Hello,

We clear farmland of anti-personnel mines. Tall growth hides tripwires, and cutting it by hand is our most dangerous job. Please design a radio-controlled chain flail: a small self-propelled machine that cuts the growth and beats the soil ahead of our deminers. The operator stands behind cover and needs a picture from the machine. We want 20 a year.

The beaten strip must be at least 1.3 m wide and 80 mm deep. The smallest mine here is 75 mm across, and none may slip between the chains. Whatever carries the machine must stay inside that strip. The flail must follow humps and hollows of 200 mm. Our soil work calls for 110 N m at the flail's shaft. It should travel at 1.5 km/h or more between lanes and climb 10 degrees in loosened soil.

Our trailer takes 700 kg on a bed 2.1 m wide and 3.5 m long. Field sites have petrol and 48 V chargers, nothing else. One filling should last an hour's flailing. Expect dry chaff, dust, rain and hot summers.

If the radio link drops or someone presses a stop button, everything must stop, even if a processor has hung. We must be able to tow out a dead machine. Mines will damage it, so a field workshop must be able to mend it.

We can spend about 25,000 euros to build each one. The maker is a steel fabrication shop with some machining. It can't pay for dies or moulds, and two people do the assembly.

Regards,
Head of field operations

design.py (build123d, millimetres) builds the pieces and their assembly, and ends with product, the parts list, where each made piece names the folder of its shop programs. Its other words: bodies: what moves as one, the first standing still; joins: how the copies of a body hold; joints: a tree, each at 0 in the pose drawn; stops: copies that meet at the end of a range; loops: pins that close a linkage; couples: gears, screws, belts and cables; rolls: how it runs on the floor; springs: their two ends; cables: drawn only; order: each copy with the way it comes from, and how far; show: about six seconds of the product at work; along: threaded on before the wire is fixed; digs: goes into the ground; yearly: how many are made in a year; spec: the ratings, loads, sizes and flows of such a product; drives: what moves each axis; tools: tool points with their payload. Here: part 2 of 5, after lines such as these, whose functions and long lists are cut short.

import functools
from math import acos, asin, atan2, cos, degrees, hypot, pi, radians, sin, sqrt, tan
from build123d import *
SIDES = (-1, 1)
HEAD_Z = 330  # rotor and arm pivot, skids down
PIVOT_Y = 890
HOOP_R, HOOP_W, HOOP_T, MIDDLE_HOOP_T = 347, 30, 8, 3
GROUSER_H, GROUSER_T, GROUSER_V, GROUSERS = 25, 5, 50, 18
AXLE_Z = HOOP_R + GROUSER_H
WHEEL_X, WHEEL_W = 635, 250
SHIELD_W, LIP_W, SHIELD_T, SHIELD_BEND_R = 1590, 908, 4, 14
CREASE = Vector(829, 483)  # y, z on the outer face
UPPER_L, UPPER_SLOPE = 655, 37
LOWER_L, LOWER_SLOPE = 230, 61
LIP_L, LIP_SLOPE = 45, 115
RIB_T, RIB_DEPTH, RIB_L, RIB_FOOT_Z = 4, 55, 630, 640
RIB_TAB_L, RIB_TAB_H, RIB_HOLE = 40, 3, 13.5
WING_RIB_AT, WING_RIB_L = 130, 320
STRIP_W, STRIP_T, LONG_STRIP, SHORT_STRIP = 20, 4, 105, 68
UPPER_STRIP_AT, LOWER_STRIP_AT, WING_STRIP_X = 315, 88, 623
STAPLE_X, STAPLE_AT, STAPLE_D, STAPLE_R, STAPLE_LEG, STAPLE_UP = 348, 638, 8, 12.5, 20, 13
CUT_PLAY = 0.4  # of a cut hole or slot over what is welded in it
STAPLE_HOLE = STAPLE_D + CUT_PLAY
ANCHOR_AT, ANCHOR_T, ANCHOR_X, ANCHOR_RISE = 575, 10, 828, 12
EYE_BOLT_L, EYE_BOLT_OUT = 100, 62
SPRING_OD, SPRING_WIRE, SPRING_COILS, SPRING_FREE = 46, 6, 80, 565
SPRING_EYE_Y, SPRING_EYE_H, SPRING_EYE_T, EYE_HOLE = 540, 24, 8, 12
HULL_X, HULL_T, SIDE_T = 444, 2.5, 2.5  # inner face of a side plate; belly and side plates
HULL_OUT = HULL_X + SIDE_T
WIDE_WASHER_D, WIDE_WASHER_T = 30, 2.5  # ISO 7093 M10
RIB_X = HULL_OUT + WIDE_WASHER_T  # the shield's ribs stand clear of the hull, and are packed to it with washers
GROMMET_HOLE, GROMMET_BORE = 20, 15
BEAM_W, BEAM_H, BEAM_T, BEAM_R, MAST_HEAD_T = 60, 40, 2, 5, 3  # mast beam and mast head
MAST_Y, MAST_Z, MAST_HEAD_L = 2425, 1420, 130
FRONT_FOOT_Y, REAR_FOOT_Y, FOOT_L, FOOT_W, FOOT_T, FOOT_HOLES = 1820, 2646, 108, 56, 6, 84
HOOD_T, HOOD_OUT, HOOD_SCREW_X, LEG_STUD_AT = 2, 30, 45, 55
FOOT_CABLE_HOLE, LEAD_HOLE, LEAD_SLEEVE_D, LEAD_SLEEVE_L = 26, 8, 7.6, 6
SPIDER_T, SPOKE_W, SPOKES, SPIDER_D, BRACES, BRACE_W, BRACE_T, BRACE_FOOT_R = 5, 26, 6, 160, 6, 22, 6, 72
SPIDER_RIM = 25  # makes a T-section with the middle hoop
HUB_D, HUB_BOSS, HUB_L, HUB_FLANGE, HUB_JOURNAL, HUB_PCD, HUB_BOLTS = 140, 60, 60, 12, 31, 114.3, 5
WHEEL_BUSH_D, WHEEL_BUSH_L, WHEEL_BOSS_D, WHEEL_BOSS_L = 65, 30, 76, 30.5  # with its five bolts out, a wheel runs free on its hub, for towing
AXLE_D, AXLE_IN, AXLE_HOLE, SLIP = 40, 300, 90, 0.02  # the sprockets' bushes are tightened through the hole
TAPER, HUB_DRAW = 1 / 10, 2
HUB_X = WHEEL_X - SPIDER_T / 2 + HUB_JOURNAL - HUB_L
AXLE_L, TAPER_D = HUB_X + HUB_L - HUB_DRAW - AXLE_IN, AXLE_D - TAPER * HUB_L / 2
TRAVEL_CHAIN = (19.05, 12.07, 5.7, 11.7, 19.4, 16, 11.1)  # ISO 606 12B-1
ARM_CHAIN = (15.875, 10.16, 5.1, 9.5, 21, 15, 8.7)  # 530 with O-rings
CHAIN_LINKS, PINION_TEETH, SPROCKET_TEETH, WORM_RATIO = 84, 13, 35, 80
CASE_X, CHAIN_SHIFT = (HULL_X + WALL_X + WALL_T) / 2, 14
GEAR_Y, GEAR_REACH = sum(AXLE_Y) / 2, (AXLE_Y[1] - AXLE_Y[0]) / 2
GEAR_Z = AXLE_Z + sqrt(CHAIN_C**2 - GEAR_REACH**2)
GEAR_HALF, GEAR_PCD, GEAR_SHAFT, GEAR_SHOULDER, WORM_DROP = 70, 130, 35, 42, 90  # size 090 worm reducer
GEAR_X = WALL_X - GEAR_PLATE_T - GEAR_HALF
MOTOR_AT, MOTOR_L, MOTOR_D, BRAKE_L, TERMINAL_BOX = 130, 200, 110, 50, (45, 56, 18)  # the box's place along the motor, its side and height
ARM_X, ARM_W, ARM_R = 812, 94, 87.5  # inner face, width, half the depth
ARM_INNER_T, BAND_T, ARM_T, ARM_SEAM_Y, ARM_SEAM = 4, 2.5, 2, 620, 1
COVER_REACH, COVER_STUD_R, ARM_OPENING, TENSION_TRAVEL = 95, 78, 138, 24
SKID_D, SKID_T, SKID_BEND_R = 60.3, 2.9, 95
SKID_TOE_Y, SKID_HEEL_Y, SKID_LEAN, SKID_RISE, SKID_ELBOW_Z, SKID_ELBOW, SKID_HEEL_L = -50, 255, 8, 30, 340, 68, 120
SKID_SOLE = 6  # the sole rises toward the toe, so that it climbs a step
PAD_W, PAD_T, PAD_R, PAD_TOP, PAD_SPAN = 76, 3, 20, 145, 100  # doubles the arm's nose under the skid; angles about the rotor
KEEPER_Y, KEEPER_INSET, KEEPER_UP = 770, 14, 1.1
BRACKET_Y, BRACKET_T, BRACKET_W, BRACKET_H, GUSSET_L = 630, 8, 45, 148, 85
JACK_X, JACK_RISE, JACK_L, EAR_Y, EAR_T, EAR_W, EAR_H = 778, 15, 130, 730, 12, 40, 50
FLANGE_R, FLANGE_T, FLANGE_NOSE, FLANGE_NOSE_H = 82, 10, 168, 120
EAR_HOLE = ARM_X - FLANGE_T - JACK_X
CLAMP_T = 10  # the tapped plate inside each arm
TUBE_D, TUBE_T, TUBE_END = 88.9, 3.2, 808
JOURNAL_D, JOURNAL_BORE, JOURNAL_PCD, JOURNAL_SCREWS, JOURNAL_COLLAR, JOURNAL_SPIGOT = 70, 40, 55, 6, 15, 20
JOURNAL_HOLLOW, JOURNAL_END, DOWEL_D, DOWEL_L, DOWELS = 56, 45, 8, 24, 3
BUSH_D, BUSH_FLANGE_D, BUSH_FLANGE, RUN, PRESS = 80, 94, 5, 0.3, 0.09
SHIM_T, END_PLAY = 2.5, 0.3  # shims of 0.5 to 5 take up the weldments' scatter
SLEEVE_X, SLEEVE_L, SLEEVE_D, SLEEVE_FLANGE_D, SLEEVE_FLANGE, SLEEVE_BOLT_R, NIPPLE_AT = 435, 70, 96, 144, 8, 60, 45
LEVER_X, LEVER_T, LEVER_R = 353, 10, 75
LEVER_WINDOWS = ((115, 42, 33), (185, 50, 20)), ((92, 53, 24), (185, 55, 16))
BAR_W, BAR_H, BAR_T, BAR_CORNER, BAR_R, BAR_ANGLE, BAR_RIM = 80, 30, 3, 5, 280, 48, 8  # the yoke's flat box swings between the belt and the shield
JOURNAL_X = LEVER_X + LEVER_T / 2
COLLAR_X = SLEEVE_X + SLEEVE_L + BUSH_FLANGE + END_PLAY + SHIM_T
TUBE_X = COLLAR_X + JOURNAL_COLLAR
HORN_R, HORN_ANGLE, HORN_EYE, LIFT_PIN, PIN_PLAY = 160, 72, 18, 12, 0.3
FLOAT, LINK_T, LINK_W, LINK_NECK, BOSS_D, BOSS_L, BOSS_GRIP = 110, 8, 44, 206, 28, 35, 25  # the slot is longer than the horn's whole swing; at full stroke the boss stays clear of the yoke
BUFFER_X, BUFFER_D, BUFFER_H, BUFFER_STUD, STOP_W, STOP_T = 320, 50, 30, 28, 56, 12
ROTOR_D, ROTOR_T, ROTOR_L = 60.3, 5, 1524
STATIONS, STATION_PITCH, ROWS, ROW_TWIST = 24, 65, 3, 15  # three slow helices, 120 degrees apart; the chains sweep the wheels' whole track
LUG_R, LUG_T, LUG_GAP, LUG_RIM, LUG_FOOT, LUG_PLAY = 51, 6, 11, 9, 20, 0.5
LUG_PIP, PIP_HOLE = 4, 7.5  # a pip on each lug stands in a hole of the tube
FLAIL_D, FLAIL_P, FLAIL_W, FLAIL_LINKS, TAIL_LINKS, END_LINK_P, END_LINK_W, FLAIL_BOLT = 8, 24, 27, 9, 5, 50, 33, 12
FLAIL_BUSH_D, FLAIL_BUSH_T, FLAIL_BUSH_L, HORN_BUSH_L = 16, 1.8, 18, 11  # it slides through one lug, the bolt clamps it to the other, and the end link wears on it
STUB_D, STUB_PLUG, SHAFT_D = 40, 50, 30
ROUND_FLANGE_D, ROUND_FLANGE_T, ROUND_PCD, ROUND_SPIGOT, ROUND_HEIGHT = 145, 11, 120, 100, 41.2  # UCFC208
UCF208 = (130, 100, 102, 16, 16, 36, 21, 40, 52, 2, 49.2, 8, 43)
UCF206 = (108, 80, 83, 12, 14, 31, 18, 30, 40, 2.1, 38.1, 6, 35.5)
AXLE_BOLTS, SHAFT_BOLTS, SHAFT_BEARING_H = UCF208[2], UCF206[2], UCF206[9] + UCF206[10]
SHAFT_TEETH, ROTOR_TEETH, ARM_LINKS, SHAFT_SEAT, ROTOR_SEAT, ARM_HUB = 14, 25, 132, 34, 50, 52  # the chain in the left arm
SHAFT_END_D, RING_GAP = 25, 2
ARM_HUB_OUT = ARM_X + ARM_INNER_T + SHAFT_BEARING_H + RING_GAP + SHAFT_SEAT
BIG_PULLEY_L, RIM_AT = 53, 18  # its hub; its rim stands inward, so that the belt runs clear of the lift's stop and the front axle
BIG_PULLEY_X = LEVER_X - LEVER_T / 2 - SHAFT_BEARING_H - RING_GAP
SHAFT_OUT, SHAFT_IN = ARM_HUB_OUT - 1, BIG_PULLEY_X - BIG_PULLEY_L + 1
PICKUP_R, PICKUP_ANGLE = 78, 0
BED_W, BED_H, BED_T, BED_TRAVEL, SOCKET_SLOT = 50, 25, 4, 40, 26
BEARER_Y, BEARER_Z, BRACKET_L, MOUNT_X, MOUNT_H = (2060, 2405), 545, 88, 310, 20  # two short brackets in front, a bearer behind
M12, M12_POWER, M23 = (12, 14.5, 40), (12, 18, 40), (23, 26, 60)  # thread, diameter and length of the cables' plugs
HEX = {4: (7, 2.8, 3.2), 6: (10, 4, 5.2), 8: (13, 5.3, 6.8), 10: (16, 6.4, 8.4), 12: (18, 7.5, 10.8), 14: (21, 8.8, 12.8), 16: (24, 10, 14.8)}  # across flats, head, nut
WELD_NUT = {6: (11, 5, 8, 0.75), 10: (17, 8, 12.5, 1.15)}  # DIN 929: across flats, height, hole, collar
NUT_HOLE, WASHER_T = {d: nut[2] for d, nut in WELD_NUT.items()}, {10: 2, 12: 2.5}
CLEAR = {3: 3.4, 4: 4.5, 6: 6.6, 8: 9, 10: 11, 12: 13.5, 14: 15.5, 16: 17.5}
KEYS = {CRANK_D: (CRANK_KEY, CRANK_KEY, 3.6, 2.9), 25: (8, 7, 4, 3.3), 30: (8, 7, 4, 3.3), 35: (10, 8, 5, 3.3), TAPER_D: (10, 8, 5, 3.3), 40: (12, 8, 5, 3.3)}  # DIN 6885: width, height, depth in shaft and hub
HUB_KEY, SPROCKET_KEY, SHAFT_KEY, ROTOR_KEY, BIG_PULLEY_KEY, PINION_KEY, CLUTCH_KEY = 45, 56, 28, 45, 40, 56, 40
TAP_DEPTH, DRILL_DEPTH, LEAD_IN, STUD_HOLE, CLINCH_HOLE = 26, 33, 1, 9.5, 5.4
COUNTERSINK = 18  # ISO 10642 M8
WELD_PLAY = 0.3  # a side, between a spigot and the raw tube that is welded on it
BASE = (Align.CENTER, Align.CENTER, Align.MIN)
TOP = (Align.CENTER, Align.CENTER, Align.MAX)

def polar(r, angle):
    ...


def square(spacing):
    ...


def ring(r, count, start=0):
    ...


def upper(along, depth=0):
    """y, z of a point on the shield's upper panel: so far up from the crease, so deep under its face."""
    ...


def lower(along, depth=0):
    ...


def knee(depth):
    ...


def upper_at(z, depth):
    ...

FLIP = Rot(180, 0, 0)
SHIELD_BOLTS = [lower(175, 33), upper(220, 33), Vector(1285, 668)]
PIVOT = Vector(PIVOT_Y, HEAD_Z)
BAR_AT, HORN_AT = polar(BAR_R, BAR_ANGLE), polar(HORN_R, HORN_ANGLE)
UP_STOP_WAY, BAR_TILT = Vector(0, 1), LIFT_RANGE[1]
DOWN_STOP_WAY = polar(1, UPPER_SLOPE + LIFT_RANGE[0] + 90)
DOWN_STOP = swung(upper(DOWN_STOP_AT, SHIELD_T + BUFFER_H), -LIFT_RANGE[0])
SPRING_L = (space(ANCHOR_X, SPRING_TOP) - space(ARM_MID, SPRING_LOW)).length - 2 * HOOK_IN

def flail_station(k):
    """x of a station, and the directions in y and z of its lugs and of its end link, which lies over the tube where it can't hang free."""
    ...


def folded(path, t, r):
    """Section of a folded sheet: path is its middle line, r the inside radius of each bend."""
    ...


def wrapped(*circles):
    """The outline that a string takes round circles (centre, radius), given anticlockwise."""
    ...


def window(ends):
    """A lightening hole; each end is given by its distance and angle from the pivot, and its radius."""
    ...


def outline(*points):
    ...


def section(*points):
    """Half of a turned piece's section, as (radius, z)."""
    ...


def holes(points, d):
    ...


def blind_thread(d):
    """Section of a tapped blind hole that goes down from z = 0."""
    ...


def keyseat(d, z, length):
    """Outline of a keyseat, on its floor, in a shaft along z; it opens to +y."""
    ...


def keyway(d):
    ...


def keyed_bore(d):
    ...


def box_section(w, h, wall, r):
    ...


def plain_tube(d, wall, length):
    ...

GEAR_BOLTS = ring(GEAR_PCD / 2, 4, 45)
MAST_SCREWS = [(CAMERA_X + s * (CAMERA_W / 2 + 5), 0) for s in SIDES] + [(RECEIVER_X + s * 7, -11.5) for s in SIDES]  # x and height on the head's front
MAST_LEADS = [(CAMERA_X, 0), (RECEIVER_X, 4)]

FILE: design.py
def make_mast_head():
    with BuildPart() as head:
        extrude(box_section(BEAM_W, BEAM_H, MAST_HEAD_T, BEAM_R), amount=MAST_HEAD_L / 2, both=True)
        with Locations((0, -BEAM_H / 2, 0)):  # the leads go down the front leg
            Cylinder(GROMMET_HOLE / 2, 4 * MAST_HEAD_T, rotation=(90, 0, 0), mode=Mode.SUBTRACT)
        for places, d in ((MAST_SCREWS, 3), (MAST_LEADS, LEAD_HOLE)):
            with Locations(*[(-BEAM_W / 2, z, x) for x, z in places]):
                Cylinder(d / 2, 4 * MAST_HEAD_T, rotation=(0, 90, 0), mode=Mode.SUBTRACT)
        with Locations(*[(0, BEAM_H / 2, s * HOOD_SCREW_X) for s in SIDES]):
            Cylinder(3, 4 * MAST_HEAD_T, rotation=(90, 0, 0), mode=Mode.SUBTRACT)
    return head.part


def make_camera_hood():
    with BuildPart() as hood:
        with BuildSketch():
            with Locations((0, -HOOD_OUT / 2)):
                RectangleRounded(MAST_HEAD_L, BEAM_W + HOOD_OUT, 5)
            holes([(s * HOOD_SCREW_X, 0) for s in SIDES], CLEAR[6])
        extrude(amount=HOOD_T)
    return hood.part


def make_mast_foot():
    with BuildPart() as foot:
        with BuildSketch():
            RectangleRounded(FOOT_L, FOOT_W, 6)
            holes([(s * FOOT_HOLES / 2, 0) for s in SIDES], STUD_HOLE)
            Circle(FOOT_CABLE_HOLE / 2, mode=Mode.SUBTRACT)
        extrude(amount=FOOT_T)
    return foot.part


# ================================================================ shield
LIP_KNEE = lower(LOWER_L - SHIELD_T / 2 * tan(radians(LIP_SLOPE - LOWER_SLOPE) / 2), SHIELD_T / 2)
SEAM = SHIELD_T * tan(radians(LOWER_SLOPE - UPPER_SLOPE) / 2)
APRON_PATH = [LIP_KNEE - polar(LIP_L, LIP_SLOPE), LIP_KNEE, lower(SEAM, SHIELD_T / 2)]


def rib_slots(along):
    with BuildSketch() as slots:
        with Locations(*[(s * (RIB_X + RIB_T / 2), along) for s in SIDES]):
            Rectangle(RIB_T + CUT_PLAY, RIB_TAB_L + CUT_PLAY)
    return slots.sketch


def make_shield():
    with BuildPart() as shield:
        with BuildSketch():
            with Locations((0, SEAM)):
                Rectangle(SHIELD_W, UPPER_L - SEAM, align=(Align.CENTER, Align.MIN))
            holes([(s * STAPLE_X + t * STAPLE_R, STAPLE_AT) for s in SIDES for t in SIDES], STAPLE_HOLE)
            add(rib_slots(UPPER_STRIP_AT), mode=Mode.SUBTRACT)
        extrude(amount=SHIELD_T)
    return shield.part


def make_shield_apron():
    end = (SHIELD_BEND_R + SHIELD_T) * tan(radians(LIP_SLOPE - LOWER_SLOPE) / 2) + 1
    down, normal = polar(1, LOWER_SLOPE + 180), polar(1, LOWER_SLOPE - 90)
    with BuildPart() as apron:
        extrude(folded(APRON_PATH, SHIELD_T, SHIELD_BEND_R), amount=SHIELD_W / 2, both=True)
        for s in SIDES:  # clipped lower corners
            corner = outline((SEAM + SHIELD_T, s * SHIELD_W / 2), (2 * LOWER_L, s * SHIELD_W / 2), (2 * LOWER_L, s * LIP_W / 2), (LOWER_L - end, s * LIP_W / 2))
            extrude(Plane((CREASE.X, 0, CREASE.Y), x_dir=(down.X, 0, down.Y), z_dir=(normal.X, 0, normal.Y)) * corner, amount=2 * LIP_L, both=True, mode=Mode.SUBTRACT)
        extrude(Plane((CREASE.X, 0, CREASE.Y), x_dir=(0, -1, 0), z_dir=(normal.X, 0, normal.Y)) * rib_slots(LOWER_STRIP_AT), amount=SHIELD_T, mode=Mode.SUBTRACT)
    return apron.part


def make_shield_rib():
    top = upper(RIB_L, SHIELD_T)
    with BuildPart() as rib:
        with BuildSketch() as shape:
            add(outline(lower(LOWER_L - 16, SHIELD_T), lower(LOWER_L - 16, RIB_DEPTH), knee(RIB_DEPTH), upper_at(RIB_FOOT_Z, RIB_DEPTH), (top.X, RIB_FOOT_Z), top, knee(SHIELD_T)))
            fillet(shape.vertices().sort_by_distance(knee(SHIELD_T))[0], SHIELD_BEND_R + 5)
            for panel, along, slope in ((upper, UPPER_STRIP_AT, UPPER_SLOPE), (lower, LOWER_STRIP_AT, LOWER_SLOPE)):
                with Locations(panel(along, SHIELD_T)):
                    Rectangle(RIB_TAB_L, 2 * RIB_TAB_H, rotation=slope)
            holes([PIVOT], SLEEVE_FLANGE_D + 10)
            holes(SHIELD_BOLTS, RIB_HOLE)
        extrude(amount=RIB_T)
    return rib.part


def make_wing_rib():
    with BuildPart() as rib:
        extrude(outline((0, 0), (WING_RIB_L, 0), (WING_RIB_L, 12), (0, RIB_DEPTH - SHIELD_T - 5)), amount=RIB_T, dir=(0, 0, 1))
    return rib.part


def strip(length):
    with BuildPart() as flat:
        with BuildSketch():
            RectangleRounded(STRIP_W, length, 2)
        extrude(amount=STRIP_T)
    return flat.part


def make_long_strip():
    return strip(LONG_STRIP)


def make_short_strip():
    return strip(SHORT_STRIP)


def make_spring_anchor():
    """Straddles the shield's edge; its origin is the eye bolt's hole."""
    edge = SHIELD_W / 2 - ANCHOR_X
    with BuildPart() as anchor:
        with BuildSketch():
            with Locations((-13, -6)):
                RectangleRounded(66, 44, 5)
            with Locations((edge, -ANCHOR_RISE - SHIELD_T / 2)):
                Rectangle(30, SHIELD_T + CUT_PLAY, align=(Align.MAX, Align.CENTER), mode=Mode.SUBTRACT)
            Circle(CLEAR[12] / 2, mode=Mode.SUBTRACT)
        extrude(amount=ANCHOR_T)
    return anchor.part


def make_staple():
    with BuildPart() as staple:
        with BuildLine(Plane.XZ):
            Line((-STAPLE_R, -STAPLE_LEG), (-STAPLE_R, 0))
            ThreePointArc((-STAPLE_R, 0), (0, STAPLE_R), (STAPLE_R, 0))
            Line((STAPLE_R, 0), (STAPLE_R, -STAPLE_LEG))
        with BuildSketch(Plane((-STAPLE_R, 0, -STAPLE_LEG))):
            Circle(STAPLE_D / 2)
        sweep()
    return staple.part


def make_head_spring():
    return plain_tube(SPRING_OD, SPRING_WIRE, SPRING_L)


# ================================================================ wheels
def make_wheel_hoop():
    return plain_tube(2 * HOOP_R, HOOP_T, HOOP_W)


def make_middle_hoop():
    return plain_tube(2 * HOOP_R, MIDDLE_HOOP_T, HOOP_W)


GROUSER_TAB = HOOP_W + 2
GROUSER_PATH = [(-WHEEL_W / 2, 0), (GROUSER_TAB - WHEEL_W / 2, 0), (0, GROUSER_V), (WHEEL_W / 2 - GROUSER_TAB, 0), (WHEEL_W / 2, 0)]
GROUSER_RAKE = atan2(GROUSER_V, WHEEL_W / 2 - GROUSER_TAB)
GROUSER_OFF = (GROUSER_V - HOOP_W / 2 * tan(GROUSER_RAKE) - GROUSER_T / 2 / cos(GROUSER_RAKE) - GROUSER_T / 2) / 2  # so that it touches all three hoops
GROUSER_R = sqrt(HOOP_R**2 - GROUSER_OFF**2) + GROUSER_H / 2


def make_grouser():
    with BuildPart() as grouser:
        extrude(folded(GROUSER_PATH, GROUSER_T, GROUSER_T), amount=GROUSER_H / 2, both=True)
    return grouser.part


def make_wheel_spider():
    with BuildSketch() as rim:
        Circle(HOOP_R - MIDDLE_HOOP_T)
        Circle(HOOP_R - MIDDLE_HOOP_T - SPIDER_RIM, mode=Mode.SUBTRACT)
    with BuildPart() as spider:
        with BuildSketch() as shape:
            Circle(SPIDER_D / 2)
            with PolarLocations(0, SPOKES):
                Rectangle(HOOP_R, SPOKE_W, align=(Align.MIN, Align.CENTER))
            Circle(HOOP_R - MIDDLE_HOOP_T, mode=Mode.INTERSECT)
            add(rim.sketch)
            fillet([v for v in shape.vertices() if hypot(v.X, v.Y) < HOOP_R - SPIDER_RIM], 20)
            Circle((WHEEL_BOSS_D + CUT_PLAY) / 2, mode=Mode.SUBTRACT)
            holes(ring(HUB_PCD / 2, HUB_BOLTS, 90), CLEAR[12])
        extrude(amount=SPIDER_T)
    return spider.part


def make_wheel_brace():
    """From a spoke's outer face to the outer hoop: x is the radius, y runs outward."""
    rim, reach = HOOP_R - HOOP_T - 0.02, (WHEEL_W - HOOP_W - SPIDER_T) / 2
    rake = atan2(reach, rim - BRACE_FOOT_R - 25)
    foot, tip = BRACE_W / sin(rake), BRACE_W / cos(rake)
    with BuildPart() as brace:
        extrude(outline((BRACE_FOOT_R, 0), (BRACE_FOOT_R + foot, 0), (rim, reach - tip / 2), (rim, reach + tip / 2), (BRACE_FOOT_R, 3)), amount=BRACE_T, dir=(0, 0, 1))
    return brace.part


def hub_profile():
    boss, seat = (HUB_BOSS - RUN) / 2, HUB_L - HUB_JOURNAL
    return [(boss - LEAD_IN, 0), (boss, LEAD_IN), (boss, seat - HUB_FLANGE), (HUB_D / 2, seat - HUB_FLANGE), (HUB_D / 2, seat), (boss, seat), (boss, HUB_L - LEAD_IN), (boss - LEAD_IN, HUB_L)]


def bore_profile(d, length):
    return [(d / 2 + LEAD_IN, length), (d / 2, length - LEAD_IN), (d / 2, LEAD_IN), (d / 2 + LEAD_IN, 0)]


def make_wheel_boss():
    with BuildPart() as boss:
        revolve(section((WHEEL_BOSS_D / 2, 0), (WHEEL_BOSS_D / 2, WHEEL_BOSS_L), *bore_profile(WHEEL_BUSH_D, WHEEL_BOSS_L)), Axis.Z)
    return boss.part


def make_wheel_bush():  # ISO 3547: it is sold oversize, and takes its size from an H7 bore
    return plain_tube(WHEEL_BUSH_D, (WHEEL_BUSH_D - HUB_BOSS) / 2, WHEEL_BUSH_L)


def taper_r(z):
    """Radius of the axle's end, so far into the hub."""
    return (AXLE_D - TAPER * z) / 2


HUB_BORE = [(AXLE_D / 2 + LEAD_IN, 0), (taper_r(LEAD_IN), LEAD_IN), (taper_r(HUB_L), HUB_L)]


def make_wheel_hub():
    with BuildPart() as hub:
        revolve(section(*hub_profile(), *HUB_BORE[::-1]), Axis.Z)
        extrude(Rot(0, 0, -90) * keyway(TAPER_D), amount=HUB_L, mode=Mode.SUBTRACT)
        with PolarLocations(HUB_PCD / 2, HUB_BOLTS):  # five M12 on 114.3
            Cylinder(6, HUB_L, align=BASE, mode=Mode.SUBTRACT)
    return hub.part


def axle_profile():
    r, end = AXLE_D / 2, taper_r(HUB_L - HUB_DRAW - LEAD_IN)
    return [(r - LEAD_IN, 0), (r, LEAD_IN), (r, HUB_X - AXLE_IN), (end, AXLE_L - LEAD_IN), (end - LEAD_IN, AXLE_L)]


AXLE_KEYS = [(AXLE_D, CASE_X - AXLE_IN, SPROCKET_KEY), (TAPER_D, HUB_X + HUB_L / 2 - AXLE_IN, HUB_KEY)]


def make_half_axle():
    with BuildPart() as axle:
        revolve(section((0, 0), *axle_profile(), (0, AXLE_L)), Axis.Z)
        for seat in AXLE_KEYS:
            extrude(keyseat(*seat), amount=10, mode=Mode.SUBTRACT)
        revolve(Pos(0, 0, AXLE_L) * blind_thread(16), Axis.Z, mode=Mode.SUBTRACT)
    return axle.part


END_WASHER_D, END_WASHER_T, HUB_WASHER_D, HUB_WASHER_T = 46, 5, 76, 10


def end_washer(screw, d, t):
    """Holds a keyed hub on its shaft; the bolt is set with thread-locker."""
    with BuildPart() as washer:
        with BuildSketch():
            Circle(d / 2)
            Circle(CLEAR[screw] / 2, mode=Mode.SUBTRACT)
        extrude(amount=t)
    return washer.part


def make_hub_washer():
    return end_washer(16, HUB_WASHER_D, HUB_WASHER_T)


def make_pulley_washer():
    return end_washer(10, END_WASHER_D, END_WASHER_T)


# ================================================================ arm pivot and lift
def sleeve_profile():
    r, flange = SLEEVE_D / 2, HULL_OUT - SLEEVE_X
    return [(r - LEAD_IN, 0), (r, LEAD_IN), (r, flange), (SLEEVE_FLANGE_D / 2, flange), (SLEEVE_FLANGE_D / 2, flange + SLEEVE_FLANGE), (r, flange + SLEEVE_FLANGE), (r, SLEEVE_L)]


def make_pivot_sleeve():
    with BuildPart() as sleeve:
        revolve(section(*sleeve_profile(), *bore_profile(BUSH_D, SLEEVE_L)), Axis.Z)
        with PolarLocations(SLEEVE_BOLT_R, 4, start_angle=45):
            Cylinder(CLEAR[8] / 2, SLEEVE_L, align=BASE, mode=Mode.SUBTRACT)
        with Locations((0, 0, NIPPLE_AT)):
            Cylinder(3, SLEEVE_D, rotation=(-90, 0, 0), align=BASE, mode=Mode.SUBTRACT)
    return sleeve.part


def bush_profile():
    r, top = (BUSH_D + PRESS) / 2, SLEEVE_L + BUSH_FLANGE
    return [(r - LEAD_IN, 0), (r, 2 * LEAD_IN), (r, SLEEVE_L), (BUSH_FLANGE_D / 2, SLEEVE_L), (BUSH_FLANGE_D / 2, top)]


GREASE_HOLE = 4


def make_pivot_bush():
    with BuildPart() as bush:
        revolve(section(*bush_profile(), *bore_profile(JOURNAL_D, SLEEVE_L + BUSH_FLANGE)), Axis.Z)
        with Locations((0, 0, NIPPLE_AT)):
            Cylinder(GREASE_HOLE / 2, BUSH_D, rotation=(-90, 0, 0), align=BASE, mode=Mode.SUBTRACT)
    return bush.part


JOURNAL_L = TUBE_X + JOURNAL_SPIGOT - JOURNAL_X

def journal_profile():
    r, collar, spigot = (JOURNAL_D - RUN) / 2, COLLAR_X - JOURNAL_X, TUBE_D / 2 - TUBE_T - WELD_PLAY
    return [(r - LEAD_IN, 0), (r, LEAD_IN), (r, collar), (TUBE_D / 2, collar), (TUBE_D / 2, collar + JOURNAL_COLLAR), (spigot, collar + JOURNAL_COLLAR),
            (spigot, JOURNAL_L - LEAD_IN), (spigot - LEAD_IN, JOURNAL_L)]


JOURNAL_INSIDE = [(JOURNAL_HOLLOW / 2 + LEAD_IN, JOURNAL_L), (JOURNAL_HOLLOW / 2, JOURNAL_L - LEAD_IN), (JOURNAL_HOLLOW / 2, JOURNAL_END + 8), (JOURNAL_BORE / 2, JOURNAL_END)]
DOWEL_HOLES, DOWEL_DEPTH = ring(JOURNAL_PCD / 2, DOWELS, 30), 20  # they clock the arms to each other, and carry the yoke's torque


def make_pivot_journal():
    with BuildPart() as journal:
        revolve(section(*journal_profile(), *JOURNAL_INSIDE, (JOURNAL_BORE / 2, 0)), Axis.Z)
        for x, y in ring(JOURNAL_PCD / 2, JOURNAL_SCREWS):
            revolve(Pos(x, y) * FLIP * blind_thread(8), Axis((x, y, 0), (0, 0, 1)), mode=Mode.SUBTRACT)
        for x, y in DOWEL_HOLES:
            hole = section((0, 0), (DOWEL_D / 2, 0), (DOWEL_D / 2, DOWEL_DEPTH), (0, DOWEL_DEPTH + DOWEL_D / 2 * tan(radians(20))))
            revolve(Pos(x, y) * hole, Axis((x, y, 0), (0, 0, 1)), mode=Mode.SUBTRACT)
    return journal.part


def make_pivot_tube():
    return plain_tube(TUBE_D, TUBE_T, TUBE_END - TUBE_X)


def make_pivot_flange():
    with BuildPart() as flange:
        with BuildSketch():
            add(wrapped(((0, 0), FLANGE_R), *(((12 - FLANGE_NOSE, s * (FLANGE_NOSE_H / 2 - 12)), 12) for s in (1, -1))))
            Circle((TUBE_D + CUT_PLAY) / 2, mode=Mode.SUBTRACT)
            holes(square(SHAFT_BOLTS), CLEAR[10])  # UCF206
        extrude(amount=FLANGE_T)
    return flange.part


def make_arm_clamp():  # its bolts are slackened from outside the arm, to tighten the chain
    side, boss = UCF206[:2]
    with BuildPart() as clamp:
        with BuildSketch():
            RectangleRounded(side, side, (side - SHAFT_BOLTS) / 2)
            Circle(boss / 2 + 1, mode=Mode.SUBTRACT)
            Rectangle(16, side, align=(Align.CENTER, Align.MIN), mode=Mode.SUBTRACT)  # clears the bearing's grease nipple
            holes(square(SHAFT_BOLTS), 10)  # UCF206
        extrude(amount=CLAMP_T)
    return clamp.part


def foot_plate(width, height, t, r, tapped=None, thread=12):
    """A plate that stands on its edge at x = 0, with round outer corners."""
    with BuildPart() as plate:
        with BuildSketch() as shape:
            Rectangle(width, height, align=(Align.MIN, Align.CENTER))
            fillet(shape.vertices().group_by(Axis.X)[-1], r)
            if tapped:
                holes([(tapped, 0)], thread)
        extrude(amount=t)
    return plate.part


def make_jack_ear():
    return foot_plate(EAR_W, EAR_H, EAR_T, 16, EAR_HOLE)


def make_jack_bracket():
    return foot_plate(BRACKET_W, BRACKET_H, BRACKET_T, 4)


def make_jack_gusset():
    with BuildPart() as gusset:
        extrude(outline((0, 0), (BRACKET_W - 3, 0), (BRACKET_W - 3, 8), (8, GUSSET_L), (0, GUSSET_L)), amount=BRACKET_T, dir=(0, 0, 1))
    return gusset.part


PAD_CORNER = (DOWN_STOP - PIVOT - DOWN_STOP_WAY * STOP_T / 2 + DOWN_STOP_WAY.rotate(Axis.Z, 90) * STOP_W / 2, STOP_T)  # the bearing lever reaches round its buffer's pad
BAR_ROOT = (BAR_AT - polar((BAR_W - BAR_H) / 2, BAR_TILT), BAR_H / 2 + BAR_RIM - 1)


def bar_outline(grow):
    with BuildSketch() as shape:
        with Locations(BAR_AT):
            RectangleRounded(BAR_W + 2 * grow, BAR_H + 2 * grow, BAR_CORNER + grow, rotation=BAR_TILT)
    return shape.sketch


def make_bearing_lever():
    with BuildPart() as lever:
        with BuildSketch():
            add(wrapped(((0, 0), LEVER_R), (polar(PICKUP_R, PICKUP_ANGLE), 20), BAR_ROOT, PAD_CORNER))
            add(bar_outline(BAR_RIM))
            add(bar_outline(CUT_PLAY / 2), mode=Mode.SUBTRACT)
            add(window(LEVER_WINDOWS[0]), mode=Mode.SUBTRACT)
            Circle(SHAFT_D / 2 + 1.5, mode=Mode.SUBTRACT)
            holes(DOWEL_HOLES, DOWEL_D)
            holes(square(SHAFT_BOLTS), 10)  # UCF206
            holes([polar(PICKUP_R, PICKUP_ANGLE)], 12.5)
        extrude(amount=LEVER_T)
        with Locations((0, 0, LEVER_T)), PolarLocations(JOURNAL_PCD / 2, JOURNAL_SCREWS):
            CounterSinkHole(CLEAR[8] / 2, COUNTERSINK / 2, counter_sink_angle=90)
    return lever.part


def make_lift_lever():
    with BuildPart() as lever:
        with BuildSketch():
            add(wrapped(((0, 0), LEVER_R - 20), BAR_ROOT, (HORN_AT, HORN_EYE)))
            add(bar_outline(BAR_RIM))
            add(bar_outline(CUT_PLAY / 2), mode=Mode.SUBTRACT)
            add(window(LEVER_WINDOWS[1]), mode=Mode.SUBTRACT)
            Circle(SHAFT_D / 2, mode=Mode.SUBTRACT)
            holes(ring(JOURNAL_PCD / 2, JOURNAL_SCREWS), CLEAR[8])
            holes(DOWEL_HOLES, DOWEL_D)
            holes([HORN_AT], LIFT_PIN + PIN_PLAY)
        extrude(amount=LEVER_T)
    return lever.part


PAD_HOLE, BRIDGE_HOLE = LEVER_X - LEVER_T / 2 - BUFFER_X, HULL_X - BUFFER_X


def make_buffer_pad():
    return foot_plate(PAD_HOLE + STOP_W / 2 - 2, STOP_W, STOP_T, 12, PAD_HOLE, 10)


def make_stop_bridge():  # from the side plate over the inner wall's edge
    return foot_plate(BRIDGE_HOLE + STOP_W / 2 - 2, STOP_W, STOP_T, 12, BRIDGE_HOLE, 10)


def make_actuator_lug():  # its origin is the pin
    with BuildPart() as lug:
        with BuildSketch():
            add(wrapped(((0, 0), HORN_EYE), ((-5, -110), 14), ((110, -25), 14)))
            Circle((LIFT_PIN + PIN_PLAY) / 2, mode=Mode.SUBTRACT)
        extrude(amount=LEVER_T)
    return lug.part


def make_float_link():
    """The actuator only pulls on the horn; the head rides up over the ground as far as its buffers. The origin lies on the boss's end"""
    reach = LINK_NECK + FLOAT
    with BuildPart() as link:
        with BuildSketch():
            with Locations((reach, 0)):
                Circle(LINK_W / 2)
                Rectangle(reach + BOSS_GRIP, LINK_W, align=(Align.MAX, Align.CENTER))
            Rectangle(BOSS_GRIP, BOSS_D + CUT_PLAY, align=(Align.MAX, Align.CENTER), mode=Mode.SUBTRACT)
            with Locations((LINK_NECK + FLOAT / 2, 0)):
                SlotCenterToCenter(FLOAT, FLAIL_BUSH_D + PIN_PLAY, mode=Mode.SUBTRACT)
        extrude(amount=LINK_T)
    return link.part


def make_link_boss():  # tapped M16 for the actuator's rod
    return plain_tube(BOSS_D, (BOSS_D - 16) / 2, BOSS_L)


BAR_L = 2 * LEVER_X


def make_lift_bar():
    with BuildPart() as bar:
        extrude(box_section(BAR_W, BAR_H, BAR_T, BAR_CORNER), amount=BAR_L)
    return bar.part


# ================================================================ arms: origin on the rotor's axis, x toward the pivot
def arm_outline():
    with BuildSketch() as shape:
        with Locations((PIVOT_Y / 2, 0)):
            SlotCenterToCenter(PIVOT_Y, 2 * ARM_R)
    return shape.sketch


def make_arm_inner_plate():
    with BuildPart() as plate:
        with BuildSketch():
            add(arm_outline())
            Circle(ROUND_SPIGOT / 2 + 0.15, mode=Mode.SUBTRACT)  # UCFC208
            holes(ring(ROUND_PCD / 2, 4, 45), 13)
            with Locations((PIVOT_Y, 0)):  # the arm slides on its flange to tighten the chain
                SlotCenterToCenter(TENSION_TRAVEL, SHAFT_D + 16, mode=Mode.SUBTRACT)
                with Locations(*square(SHAFT_BOLTS)):
                    SlotCenterToCenter(TENSION_TRAVEL, CLEAR[10], mode=Mode.SUBTRACT)
        extrude(amount=ARM_INNER_T)
    return plate.part


def arm_outer_plate(length):
    with BuildPart() as plate:
        with BuildSketch():
            Circle(ARM_R)
            Rectangle(length, 2 * ARM_R, align=(Align.MIN, Align.CENTER))
            RectangleRounded(ARM_OPENING, ARM_OPENING, 50, mode=Mode.SUBTRACT)
        extrude(amount=ARM_T)
    return plate.part


def make_arm_front_plate():
    return arm_outer_plate(ARM_SEAM_Y)


def make_arm_rear_plate():
    return arm_outer_plate(PIVOT_Y - ARM_SEAM_Y - ARM_SEAM)


BAND_W, BAND_LEG = ARM_W - ARM_INNER_T - ARM_T, (PIVOT_Y - ARM_SEAM) / 2
KEEPER_HOLES = [(PIVOT_Y - KEEPER_Y + s * STAPLE_R, BAND_W - KEEPER_INSET) for s in SIDES]


def make_arm_band(keeper=False):
    with BuildPart() as band:
        with BuildSketch():
            for r, mode in ((ARM_R, Mode.ADD), (ARM_R - BAND_T, Mode.SUBTRACT)):
                Circle(r, mode=mode)
                Rectangle(BAND_LEG, 2 * r, align=(Align.MIN, Align.CENTER), mode=mode)
        extrude(amount=BAND_W)
        if keeper:
            with Locations(*[(x, -ARM_R, z) for x, z in KEEPER_HOLES]):
                Cylinder(STAPLE_HOLE / 2, 4 * BAND_T, rotation=(90, 0, 0), mode=Mode.SUBTRACT)
    return band.part


def make_keeper_band():
    return make_arm_band(keeper=True)


def make_arm_cover():
    with BuildPart() as cover:
        with BuildSketch() as shape:
            Circle(ARM_R)
            Rectangle(COVER_REACH, 2 * ARM_R, align=(Align.MIN, Align.CENTER))
            fillet(shape.vertices().group_by(Axis.X)[-1], 5)
            holes([(s * COVER_STUD_R, 0) for s in SIDES], STUD_HOLE)
        extrude(amount=ARM_T)
    return cover.part


def make_spring_eye():
    with BuildPart() as eye:
        with BuildSketch():
            add(wrapped(((0, SPRING_EYE_H), 13), ((-45, -8), 16)))
            split(bisect_by=Plane.XZ, keep=Keep.BOTTOM)
            holes([(0, SPRING_EYE_H)], EYE_HOLE)
        extrude(amount=SPRING_EYE_T)
    return eye.part


def make_skid_pad():
    with BuildPart() as pad:
        with BuildSketch(Plane.XZ.rotated((0, 0, PAD_TOP))):
            with Locations((ARM_R + PAD_T / 2, 0)):
                Rectangle(PAD_T, PAD_W)
        revolve(axis=Axis.Z, revolution_arc=PAD_SPAN)
        fillet(pad.edges().sort_by(SortBy.LENGTH)[:4], PAD_R)
    return pad.part


HEEL_DIP = SKID_BEND_R * (cos(radians(SKID_RISE - SKID_SOLE) / 2) / cos(radians(SKID_RISE + SKID_SOLE) / 2) - 1)  # the heel's bend touches the ground
SKID_HEEL = Vector(SKID_HEEL_Y, SKID_D / 2 - HEEL_DIP - HEAD_Z)
SKID_JOINT = SKID_HEEL + polar(SKID_HEEL_L, SKID_RISE)  # a butt weld, ground flush
STAY_L = (-ARM_R - SKID_JOINT.Y) / sin(radians(SKID_RISE))


def skid_path():
    """Corners of the tube's middle line before it is coped, from inside the arm's nose to the stay."""
    toe = SKID_HEEL + polar((SKID_HEEL_Y - SKID_TOE_Y) / cos(radians(SKID_SOLE)), 180 - SKID_SOLE)
    elbow = toe + polar((SKID_ELBOW_Z - HEAD_Z - toe.Y) / cos(radians(SKID_LEAN)), 90 + SKID_LEAN)
    return [elbow + polar(SKID_BEND_R, 90 + SKID_LEAN - SKID_ELBOW), elbow, toe, SKID_HEEL, SKID_JOINT]


def make_skid():
    corners = skid_path()
    with BuildPart() as skid:
        with BuildLine():
            FilletPolyline(*corners, radius=SKID_BEND_R)
        with BuildSketch(Plane(corners[0], z_dir=corners[1] - corners[0])):
            Circle(SKID_D / 2)
            Circle(SKID_D / 2 - SKID_T, mode=Mode.SUBTRACT)
        sweep()
        Cylinder(ARM_R + PAD_T, 2 * SKID_D, mode=Mode.SUBTRACT)  # coped to its pad
    return skid.part


def make_skid_stay():
    with BuildPart() as stay:
        add(plain_tube(SKID_D, SKID_T, STAY_L + SKID_D))
        split(bisect_by=Plane((0, 0, STAY_L), z_dir=(-cos(radians(SKID_RISE)), 0, sin(radians(SKID_RISE)))), keep=Keep.BOTTOM)
    return stay.part


# ================================================================ rotor and cross shaft
FLAILS = [flail_station(k) for k in range(STATIONS)]
LUG_OUT = LUG_GAP / 2 + LUG_T
PIP_HOLES = [(x + ROTOR_L / 2 + s * (LUG_GAP + LUG_T) / 2, turn) for x, turn, _ in FLAILS for s in SIDES]  # along the tube, and round it


def make_rotor_tube():
    """Welded up, the rotor is straightened to 0.5 of run-out and balanced in two planes to G16, by weld beads on the stubs' collars;
    its chains are matched within 5 g. It runs at 840 rpm, about half of its first critical speed."""
    with BuildPart() as tube:
        add(plain_tube(ROTOR_D, ROTOR_T, ROTOR_L))
        with Locations(*[Location((0, 0, z), (0, 0, turn)) * Location((ROTOR_D / 2, 0, 0), (0, 90, 0)) for z, turn in PIP_HOLES]):
            Cylinder(PIP_HOLE / 2, 3 * ROTOR_T, mode=Mode.SUBTRACT)
    return tube.part


STUB_X = ROTOR_L / 2 - STUB_PLUG
STUB_L = SHAFT_OUT - STUB_X
STUB_KEYS = [(SHAFT_D, ARM_HUB_OUT - ROTOR_SEAT / 2 - STUB_X, ROTOR_KEY)]


def stub_profile():
    plug, seat, end = ROTOR_D / 2 - ROTOR_T - WELD_PLAY, (STUB_D - SLIP) / 2, (SHAFT_D - SLIP) / 2
    collar, step = ARM_X - ROUND_HEIGHT - STUB_X, ARM_HUB_OUT - ROTOR_SEAT - STUB_X
    return [(plug - LEAD_IN, 0), (plug, LEAD_IN), (plug, STUB_PLUG), (ROTOR_D / 2, STUB_PLUG), (ROTOR_D / 2, collar), (seat, collar), (seat, step - LEAD_IN),
            (seat - LEAD_IN, step), (end, step), (end, STUB_L - LEAD_IN), (end - LEAD_IN, STUB_L)]


def make_rotor_stub():
    with BuildPart() as stub:
        revolve(section((0, 0), *stub_profile(), (0, STUB_L)), Axis.Z)
        extrude(keyseat(*STUB_KEYS[0]), amount=10, mode=Mode.SUBTRACT)  # either end can take the sprocket
        revolve(Pos(0, 0, STUB_L) * blind_thread(10), Axis.Z, mode=Mode.SUBTRACT)
    return stub.part


def make_chain_lug(pin=FLAIL_BOLT):
    """Its origin lies on the rotor's axis."""
    with BuildPart() as lug:
        with BuildSketch():
            add(wrapped(((LUG_R, 0), pin / 2 + LUG_RIM), ((0, 0), LUG_FOOT)))
            Circle(ROTOR_D / 2, mode=Mode.SUBTRACT)
            with Locations((ROTOR_D / 2, 0)):
                Rectangle(2 * LUG_PIP, LUG_PIP)
            holes([(LUG_R, 0)], pin + LUG_PLAY)
        extrude(amount=LUG_T)
    return lug.part


def make_bush_lug():
    return make_chain_lug(FLAIL_BUSH_D)


def make_flail_bush():
    return plain_tube(FLAIL_BUSH_D, FLAIL_BUSH_T, FLAIL_BUSH_L)


def make_horn_bush():
    return plain_tube(FLAIL_BUSH_D, FLAIL_BUSH_T, HORN_BUSH_L)


SHAFT_L = SHAFT_OUT - SHAFT_IN
BIG_KEY_X = BIG_PULLEY_X - BIG_PULLEY_L / 2
SHAFT_KEYS = [(SHAFT_END_D, BIG_KEY_X - SHAFT_IN, BIG_PULLEY_KEY), (SHAFT_END_D, ARM_HUB_OUT - SHAFT_SEAT / 2 - SHAFT_IN, SHAFT_KEY)]


def shaft_profile():
    r, end, inner, outer = SHAFT_D / 2, (SHAFT_END_D - SLIP) / 2, BIG_PULLEY_X - SHAFT_IN, ARM_HUB_OUT - SHAFT_SEAT - SHAFT_IN
    edge = LEAD_IN / 2
    return [(end - LEAD_IN, 0), (end, LEAD_IN), (end, inner), (r - edge, inner), (r, inner + edge), (r, outer - edge), (r - edge, outer), (end, outer), (end, SHAFT_L - LEAD_IN), (end - LEAD_IN, SHAFT_L)]


def make_cross_shaft():
    with BuildPart() as shaft:
        revolve(section((0, 0), *shaft_profile(), (0, SHAFT_L)), Axis.Z)
        for seat in SHAFT_KEYS:
            extrude(keyseat(*seat), amount=10, mode=Mode.SUBTRACT)
        for end in (FLIP, Pos(0, 0, SHAFT_L)):
            revolve(end * blind_thread(10), Axis.Z, mode=Mode.SUBTRACT)
    return shaft.part


# ================================================================ bought: fasteners
def hexagon(flats):
    with BuildSketch() as shape:
        RegularPolygon(flats / 2, 6, major_radius=False)
    return shape.sketch


@functools.cache
def make_bolt(d, length):  # ISO 4017, ISO 4014
    with BuildPart() as bolt:
        extrude(hexagon(HEX[d][0]), amount=HEX[d][1])
        Cylinder(d / 2, length, align=TOP)
        chamfer(bolt.edges().sort_by(Axis.Z)[0], 0.6)
    return bolt.part


@functools.cache
def make_cap_screw(d, length):  # ISO 4762
    with BuildPart() as screw:
        Cylinder({3: 5.5, 4: 7, 6: 10, 8: 13}[d] / 2, d, align=BASE)
        Cylinder(d / 2, length, align=TOP)
        extrude(Pos(0, 0, d) * hexagon(0.8 * d), amount=-0.55 * d, mode=Mode.SUBTRACT)
    return screw.part


@functools.cache
def make_countersunk_screw(d, length):  # ISO 10642
    with BuildPart() as screw:
        revolve(section((0, 0), (1.12 * d, 0), (d / 2, -0.62 * d), (d / 2, -length), (0, -length)), Axis.Z)
        extrude(hexagon(5), amount=-3.5, mode=Mode.SUBTRACT)
    return screw.part


@functools.cache
def make_grub_screw(d, length):  # ISO 4026
    with BuildPart() as screw:
        Cylinder(d / 2, length, align=TOP)
        chamfer(screw.edges().sort_by(Axis.Z)[0], 0.6)
        extrude(hexagon(d / 2), amount=-2, mode=Mode.SUBTRACT)
    return screw.part


@functools.cache
def make_nut(d, height=None, flats=None, collar=0):  # ISO 4032; ISO 10511 with its collar
    height, flats = height or HEX[d][2], flats or HEX[d][0]
    with BuildPart() as nut:
        extrude(hexagon(flats), amount=height)
        if collar:
            Cylinder(0.46 * flats, height + collar, align=BASE)
        Cylinder(d / 2, 4 * height, mode=Mode.SUBTRACT)
    return nut.part


def make_lock_nut(d=12):
    return make_nut(d, collar=max(0.3 * d, 1.8))


@functools.cache
def make_weld_nut(d):  # its collar centres it in the plate
    flats, height, hole, collar = WELD_NUT[d]
    with BuildPart() as nut:
        extrude(hexagon(flats), amount=height)
        Cylinder(hole / 2 - 0.1, collar, align=TOP)
        Cylinder(d / 2, 4 * height, mode=Mode.SUBTRACT)
    return nut.part


@functools.cache
def make_washer(d):  # ISO 7089
    with BuildPart() as washer:
        Cylinder(d, WASHER_T[d], align=BASE)
        Cylinder({10: 10.5, 12: 13}[d] / 2, d, mode=Mode.SUBTRACT)
    return washer.part


@functools.cache
def make_wide_washer():  # ISO 7093 M10
    return plain_tube(WIDE_WASHER_D, (WIDE_WASHER_D - 10.5) / 2, WIDE_WASHER_T)


@functools.cache
def make_dowel():  # ISO 2338
    with BuildPart() as dowel:
        Cylinder(DOWEL_D / 2, DOWEL_L, align=BASE)
        chamfer(dowel.edges().filter_by(GeomType.CIRCLE), 0.6)
    return dowel.part


@functools.cache
def make_pivot_shim():  # DIN 988
    return plain_tube(90, 9.9, SHIM_T)


@functools.cache
def make_weld_stud(length):  # ISO 13918 PT, M8
    with BuildPart() as stud:
        Cylinder(4.5, 1, align=BASE)
        Cylinder(4, length, align=BASE)
    return stud.part


@functools.cache
def make_key(shaft, length):  # DIN 6885 A
    with BuildPart() as key:
        with BuildSketch():
            SlotOverall(length, KEYS[shaft][0])
        extrude(amount=KEYS[shaft][1])
    return key.part


@functools.cache
def make_eye_bolt():  # DIN 444 M12: the eye lies at the origin, across x
    with BuildPart() as bolt:
        Cylinder(6, EYE_BOLT_L, align=BASE)
        Cylinder(12.5, 14, rotation=(0, 90, 0))
        Cylinder(EYE_HOLE / 2, 14, rotation=(0, 90, 0), mode=Mode.SUBTRACT)
    return bolt.part


def make_grease_nipple():  # DIN 71412 A M6
    with BuildPart() as nipple:
        revolve(section((0.8, -5.5), (3, -5.5), (3, 0), (2.2, 3), (2.2, 6), (3.25, 7.5), (2.2, 10), (0.8, 10)), Axis.Z)
        extrude(hexagon(7), amount=3)
    return nipple.part


@functools.cache
def make_grommet(panel, hole_d=GROMMET_HOLE, bore_d=GROMMET_BORE):  # the panel reaches down from z = 0
    hole, bore = hole_d / 2, bore_d / 2
    flange = hole + 0.6 * (hole - bore)
    with BuildPart() as grommet:
        revolve(section((bore, 2), (flange, 2), (flange, 0), (hole, 0), (hole, -panel), (flange, -panel), (flange, -panel - 2), (bore, -panel - 2)), Axis.Z)
    return grommet.part


@functools.cache
def make_belly_plug():  # closes a socket's slot under the engine; the belly's outer face lies on z = 0
    with BuildPart() as plug:
        for z, width, height in ((-2, SOCKET_SLOT + 6, 2), (0, SOCKET_SLOT, HULL_T), (HULL_T, SOCKET_SLOT + 3, 1.5)):
            with BuildSketch(Plane.XY.offset(z)):
                SlotCenterToCenter(BED_TRAVEL, width, rotation=90)
            extrude(amount=height)
        with BuildSketch():
            SlotCenterToCenter(BED_TRAVEL, SOCKET_SLOT - 5, rotation=90)
        extrude(amount=2 * HULL_T, mode=Mode.SUBTRACT)
    return plug.part


@functools.cache
def make_tube_plug():  # the tube's end lies on z = 0; its ribs are left out
    with BuildPart() as plug:
        with BuildSketch():
            RectangleRounded(BEAM_W, BEAM_H, BEAM_R)
        extrude(amount=3)
        extrude(box_section(BEAM_W - 2 * MAST_HEAD_T, BEAM_H - 2 * MAST_HEAD_T, 1.5, BEAM_R - MAST_HEAD_T), amount=-10)
    return plug.part


@functools.cache
def make_clinch_nut():  # M4
    with BuildPart() as nut:
        Cylinder(3.95, 2, align=BASE)
        Cylinder(CLINCH_HOLE / 2, 0.9, align=TOP)
        Cylinder(2, 6, mode=Mode.SUBTRACT)
    return nut.part


@functools.cache
def make_rubber_buffer():
    with BuildPart() as buffer:
        Cylinder(BUFFER_D / 2, BUFFER_H, align=BASE)
        fillet(buffer.edges().sort_by(Axis.Z)[-1], 4)
        Cylinder(5, BUFFER_STUD, align=TOP)
    return buffer.part


def make_rubber_mount():
    with BuildPart() as mount:
        Cylinder(10, MOUNT_H, align=BASE)
        Cylinder(3, 10, align=TOP)
        with Locations((0, 0, MOUNT_H)):
            Cylinder(3, 8, align=TOP, mode=Mode.SUBTRACT)
    return mount.part


# ================================================================ bought: link chains
@functools.cache
def chain_link(d, pitch, width):
    """Lies in x and z; the inside of its upper end is the origin."""
    r = (width - d) / 2
    top, low = d / 2 - r, r - d / 2 - pitch
    with BuildPart() as link:
        with BuildLine(Plane.XZ):
            Line((-r, low), (-r, top))
            ThreePointArc((-r, top), (0, top + r), (r, top))
            Line((r, top), (r, low))
            ThreePointArc((r, low), (0, low - r), (-r, low))
        with BuildSketch(Plane((-r, 0, low))):
            Circle(d / 2)
        sweep()
    return link.part


@functools.cache
def make_link_chain(d, pitch, width, links):
    return Part([Location((0, 0, -k * (pitch - 0.02)), (0, 0, 90 * (k % 2))) * chain_link(d, pitch, width).solid() for k in range(links)])


def make_end_link():
    return chain_link(FLAIL_D, END_LINK_P, END_LINK_W)


# ================================================================ bought: bearing units
@functools.cache
def make_square_bearing(unit):
    side, boss, spacing, hole, flange, height, centre, bore, rim, *_ = unit
    with BuildPart() as housing:
        with BuildSketch():
            RectangleRounded(side, side, (side - spacing) / 2)
            holes(square(spacing), hole)
        extrude(amount=flange)
        Cone(boss / 2, 0.46 * boss, height, align=BASE)
        revolve(section((0, 0), (bore, 0), (bore, centre - 9), (rim / 2 + 0.05, centre - 9), (rim / 2 + 0.05, centre + 9), (bore - 3, centre + 9), (bore - 3, height), (0, height)), Axis.Z, mode=Mode.SUBTRACT)
        with Locations((0, boss / 2 - 6, flange + 8)):  # grease nipple
            Cylinder(3, 13, rotation=(-90, 0, 0), align=BASE)
    return housing.part


@functools.cache
def make_bearing_ring(unit):
    *_, bore, rim, start, length, grub, grub_at = unit
    with BuildPart() as inner:
        revolve(section((bore / 2, start), (rim / 2, start), (rim / 2, start + length), (bore / 2, start + length)), Axis.Z)
        with Locations((0, 0, grub_at)):
            Cylinder(grub / 2, rim, rotation=(90, 0, 0), align=BASE, mode=Mode.SUBTRACT)
    return inner.part


def make_rotor_bearing():  # UCFC208
    rim = UCF208[8] / 2 + 0.05
    with BuildPart() as housing:
        revolve(section((40, -ARM_INNER_T), (ROUND_SPIGOT / 2, -ARM_INNER_T), (ROUND_SPIGOT / 2, 0), (ROUND_FLANGE_D / 2, 0), (ROUND_FLANGE_D / 2, ROUND_FLANGE_T - 2),
                        (ROUND_FLANGE_D / 2 - 2, ROUND_FLANGE_T), (48, ROUND_FLANGE_T), (47, 23), (44, 26), (37, 26), (37, 21), (rim, 21), (rim, 1), (40, 1)), Axis.Z)
        with PolarLocations(ROUND_PCD / 2, 4, start_angle=45):
            Cylinder(7, 4 * ROUND_FLANGE_T, mode=Mode.SUBTRACT)
    return housing.part


# ================================================================ bought: roller chains and sprockets
def chain_pins(chain, small, large, far, links):
    """Where the pins lie round a pinion at the origin, which has a gap on top, and a sprocket at far; and the angle of a gap in that sprocket."""
    r, big = (chain[0] / 2 / sin(pi / count) for count in (small, large))
    tilt, open_by = degrees(atan2(far.Y, far.X)), degrees(acos((r - big) / far.length))
    leaves, returns, wrap = tilt + open_by, tilt - open_by, open_by * large / 180
    run = (links - wrap - (1 - open_by / 180) * small) / 2
    step, start = far.length * sin(radians(open_by)) / run, (leaves - 90) * small / 360 % 1
    pins = []
    for s in (start + k for k in range(links)):
        if s < run:
            pins.append(polar(r, leaves) + polar(s * step, leaves - 90))
        elif s < run + wrap:
            pins.append(far + polar(big, leaves - (s - run) * 360 / large))
        elif s < 2 * run + wrap:
            pins.append(far + polar(big, returns) + polar((s - run - wrap) * step, returns - 90))
        else:
            pins.append(polar(r, returns - (s - 2 * run - wrap) * 360 / small))
    return pins, leaves - (start - run) * 360 / large


TRAVEL_PINS, SPROCKET_GAP = chain_pins(TRAVEL_CHAIN, PINION_TEETH, SPROCKET_TEETH, Vector(GEAR_REACH, AXLE_Z - GEAR_Z), CHAIN_LINKS)
ARM_PINS, ROTOR_GAP = chain_pins(ARM_CHAIN, SHAFT_TEETH, ROTOR_TEETH, Vector(PIVOT_Y, 0), ARM_LINKS)


def roller_chain(chain, pins):
    pitch, roller, pin, inside, width, height, _ = chain
    middle, links = (inside + width) / 2, []
    for over, between, d, bore in ((middle, inside, roller, pin + 0.2), (width, middle + 0.2, pin, 0)):  # an inner link, an outer link
        with BuildPart() as link:
            with BuildSketch():
                SlotCenterToCenter(pitch, height)
            extrude(amount=over / 2, both=True)
            Box(3 * pitch, 20, between, mode=Mode.SUBTRACT)
            with GridLocations(pitch, 0, 2, 1):
                Cylinder(d / 2, over)
                if bore:
                    Cylinder(bore / 2, over, mode=Mode.SUBTRACT)
        links.append(link.part.solid())
    return Part([Location((p + q) / 2, (0, 0, degrees(atan2(q.Y - p.Y, q.X - p.X)))) * links[k % 2] for k, (p, q) in enumerate(zip(pins, pins[1:] + pins[:1]))])


@functools.cache
def make_roller_chain():
    return roller_chain(TRAVEL_CHAIN, TRAVEL_PINS)


def make_arm_chain():  # drawn through the arm open, and closed with its joining link on the small sprocket
    return roller_chain(ARM_CHAIN, ARM_PINS)


def teeth(chain, count, first_gap=90):
    r, seat = chain[0] / 2 / sin(pi / count), 0.51 * chain[1]
    flank = radians(66 - 45 / count)
    end = Vector(r - seat * cos(flank), seat * sin(flank))
    tip = polar(r + chain[1] / 3, 180 / count - degrees(chain[1] / 10 / r))
    turned = lambda p, k, s=1: Vector(p.X, s * p.Y).rotate(Axis.Z, first_gap + 360 * k / count)
    with BuildSketch() as wheel:
        with BuildLine():
            for k in range(count):
                ThreePointArc(turned(end, k, -1), turned(Vector(r - seat, 0), k), turned(end, k))
                Polyline(turned(end, k), turned(tip, k), turned(tip, k + 1, -1), turned(end, k + 1, -1))
        make_face()
    return wheel.sketch


TOOTH_W, SPROCKET_HUB, SPROCKET_L, TAPER_BUSH_D, PINION_HUB, PINION_L = TRAVEL_CHAIN[6], 110, 32, 70, 58, 60


@functools.cache
def make_axle_sprocket():  # with its taper bush 2012
    face = SPROCKET_L - TOOTH_W / 2
    with BuildPart() as sprocket:
        extrude(teeth(TRAVEL_CHAIN, SPROCKET_TEETH, SPROCKET_GAP), amount=TOOTH_W / 2, both=True)
        with Locations((0, 0, face)):
            Cylinder(SPROCKET_HUB / 2, SPROCKET_L, align=TOP)
            with PolarLocations(TAPER_BUSH_D / 2, 2):  # the two screws that draw the bush in
                Cylinder(3, 8, align=TOP, mode=Mode.SUBTRACT)
            Box(2, TAPER_BUSH_D / 2, SPROCKET_L, align=(Align.CENTER, Align.MAX, Align.MAX), mode=Mode.SUBTRACT)  # the bush's slit
        extrude(keyed_bore(AXLE_D), amount=SPROCKET_L, both=True, mode=Mode.SUBTRACT)
    return sprocket.part


@functools.cache
def make_double_pinion():
    with BuildPart() as pinion:
        Cylinder(PINION_HUB / 2, PINION_L)
        for s in SIDES:
            extrude(Pos(0, 0, s * CHAIN_SHIFT) * teeth(TRAVEL_CHAIN, PINION_TEETH), amount=TOOTH_W / 2, both=True)
        extrude(keyed_bore(GEAR_SHAFT), amount=PINION_L, both=True, mode=Mode.SUBTRACT)
    return pinion.part


def arm_sprocket(count, gap, seat, bore):
    """Its outer face lies on z = 0."""
    with BuildPart() as sprocket:
        extrude(teeth(ARM_CHAIN, count, gap), amount=-ARM_CHAIN[6])
        Cylinder(ARM_HUB / 2, seat, align=TOP)
        extrude(keyed_bore(bore), amount=-seat, mode=Mode.SUBTRACT)
    return sprocket.part


def make_shaft_sprocket():
    return arm_sprocket(SHAFT_TEETH, 90, SHAFT_SEAT, SHAFT_END_D)


def make_rotor_sprocket():
    return arm_sprocket(ROTOR_TEETH, ROTOR_GAP, ROTOR_SEAT, SHAFT_D)


# ================================================================ bought: worm gearmotor; the output turns about z, the motor points to +x
WORM_AXIS = Plane((0, -WORM_DROP, 0), x_dir=(0, 1, 0), z_dir=(1, 0, 0))


def on_worm(*points):
    return WORM_AXIS * section(*points)


WORM_LINE, OUTPUT_L = Axis(WORM_AXIS.origin, WORM_AXIS.z_dir), CASE_X + PINION_L / 2 - 0.5 - GEAR_X

TERMINAL_TOP, SOCKET_DEPTH = MOTOR_D / 2 - WORM_DROP + TERMINAL_BOX[2], 9
MOTOR_SOCKETS = [(plug, (MOTOR_AT + TERMINAL_BOX[0], TERMINAL_TOP, z)) for plug, z in ((M23, -11), (M12, 17))]  # phases and Hall sensors


@functools.cache
def make_worm_reducer():
    with BuildPart() as case:
        with BuildSketch():
            with Locations((0, -16)):
                RectangleRounded(206, 238, 30)
        extrude(amount=GEAR_HALF - 12, both=True)
        Cylinder(GEAR_PCD / 2 + 11, 2 * GEAR_HALF)
        revolve(on_worm((0, 70), (38, 70), (38, MOTOR_AT - 12), (MOTOR_D / 2, MOTOR_AT - 12), (MOTOR_D / 2, MOTOR_AT), (0, MOTOR_AT)), WORM_LINE)
        Cylinder(85, 60, mode=Mode.SUBTRACT)  # the oil bath
        Cylinder(25.05, 2 * GEAR_HALF, mode=Mode.SUBTRACT)
        revolve(on_worm((0, -62), (12.55, -62), (12.55, -45), (24, -45), (24, 45), (12.55, 45), (12.55, MOTOR_AT), (0, MOTOR_AT)), WORM_LINE, mode=Mode.SUBTRACT)
        with Locations(*[(0, 0, s * GEAR_HALF) for s in SIDES]), Locations(*GEAR_BOLTS):
            Cylinder(5, 2 * 20, mode=Mode.SUBTRACT)
    return case.part


@functools.cache
def make_worm_wheel():  # with the output shaft
    r, collar, step, end = GEAR_SHAFT / 2, GEAR_SHOULDER / 2, CASE_X - PINION_L / 2 - GEAR_X, OUTPUT_L
    with BuildPart() as wheel:
        revolve(section((0, -GEAR_HALF + 4), (25, -GEAR_HALF + 4), (25, -29.9), (31, -29.9), (31, -15), (73, -15), (73, 15), (31, 15), (31, 29.9), (25, 29.9), (25, GEAR_HALF - 2),
                        (collar, GEAR_HALF - 2), (collar, step), (r, step), (r, end - LEAD_IN), (r - LEAD_IN, end), (0, end)), Axis.Z)
        extrude(keyseat(GEAR_SHAFT, CASE_X - GEAR_X, PINION_KEY), amount=10, mode=Mode.SUBTRACT)
        revolve(Pos(0, 0, end) * blind_thread(10), Axis.Z, mode=Mode.SUBTRACT)
    return wheel.part


@functools.cache
def make_worm_shaft():  # with the motor's rotor
    core, tail = MOTOR_AT + 25, MOTOR_AT + MOTOR_L
    with BuildPart() as shaft:
        revolve(on_worm((0, -60), (12.5, -60), (12.5, -44.9), (16.5, -44.9), (16.5, 44.9), (12.5, 44.9), (12.5, core), (28, core), (28, tail - 35), (12.5, tail - 35), (12.5, tail + 30), (0, tail + 30)), WORM_LINE)
    return shaft.part


@functools.cache
def make_travel_motor():
    tail, r = MOTOR_AT + MOTOR_L, MOTOR_D / 2
    with BuildPart() as motor:
        revolve(on_worm((12.55, MOTOR_AT), (r, MOTOR_AT), (r, MOTOR_AT + 14), (r - 4, MOTOR_AT + 14), (r - 4, tail - 14), (r, tail - 14), (r, tail), (12.55, tail), (12.55, tail - 14),
                        (44, tail - 14), (44, tail - 35), (29, tail - 35), (29, MOTOR_AT + 25), (44, MOTOR_AT + 25), (44, MOTOR_AT + 14), (12.55, MOTOR_AT + 14)), WORM_LINE)
        with Locations((MOTOR_AT + TERMINAL_BOX[0], TERMINAL_TOP, 0)):
            Box(TERMINAL_BOX[1], TERMINAL_BOX[2] + 8, TERMINAL_BOX[1], align=(Align.CENTER, Align.MAX, Align.CENTER))
        for plug, place in MOTOR_SOCKETS:
            with Locations(place):
                Cylinder(plug[0] / 2, SOCKET_DEPTH, rotation=(90, 0, 0), align=BASE, mode=Mode.SUBTRACT)
    return motor.part
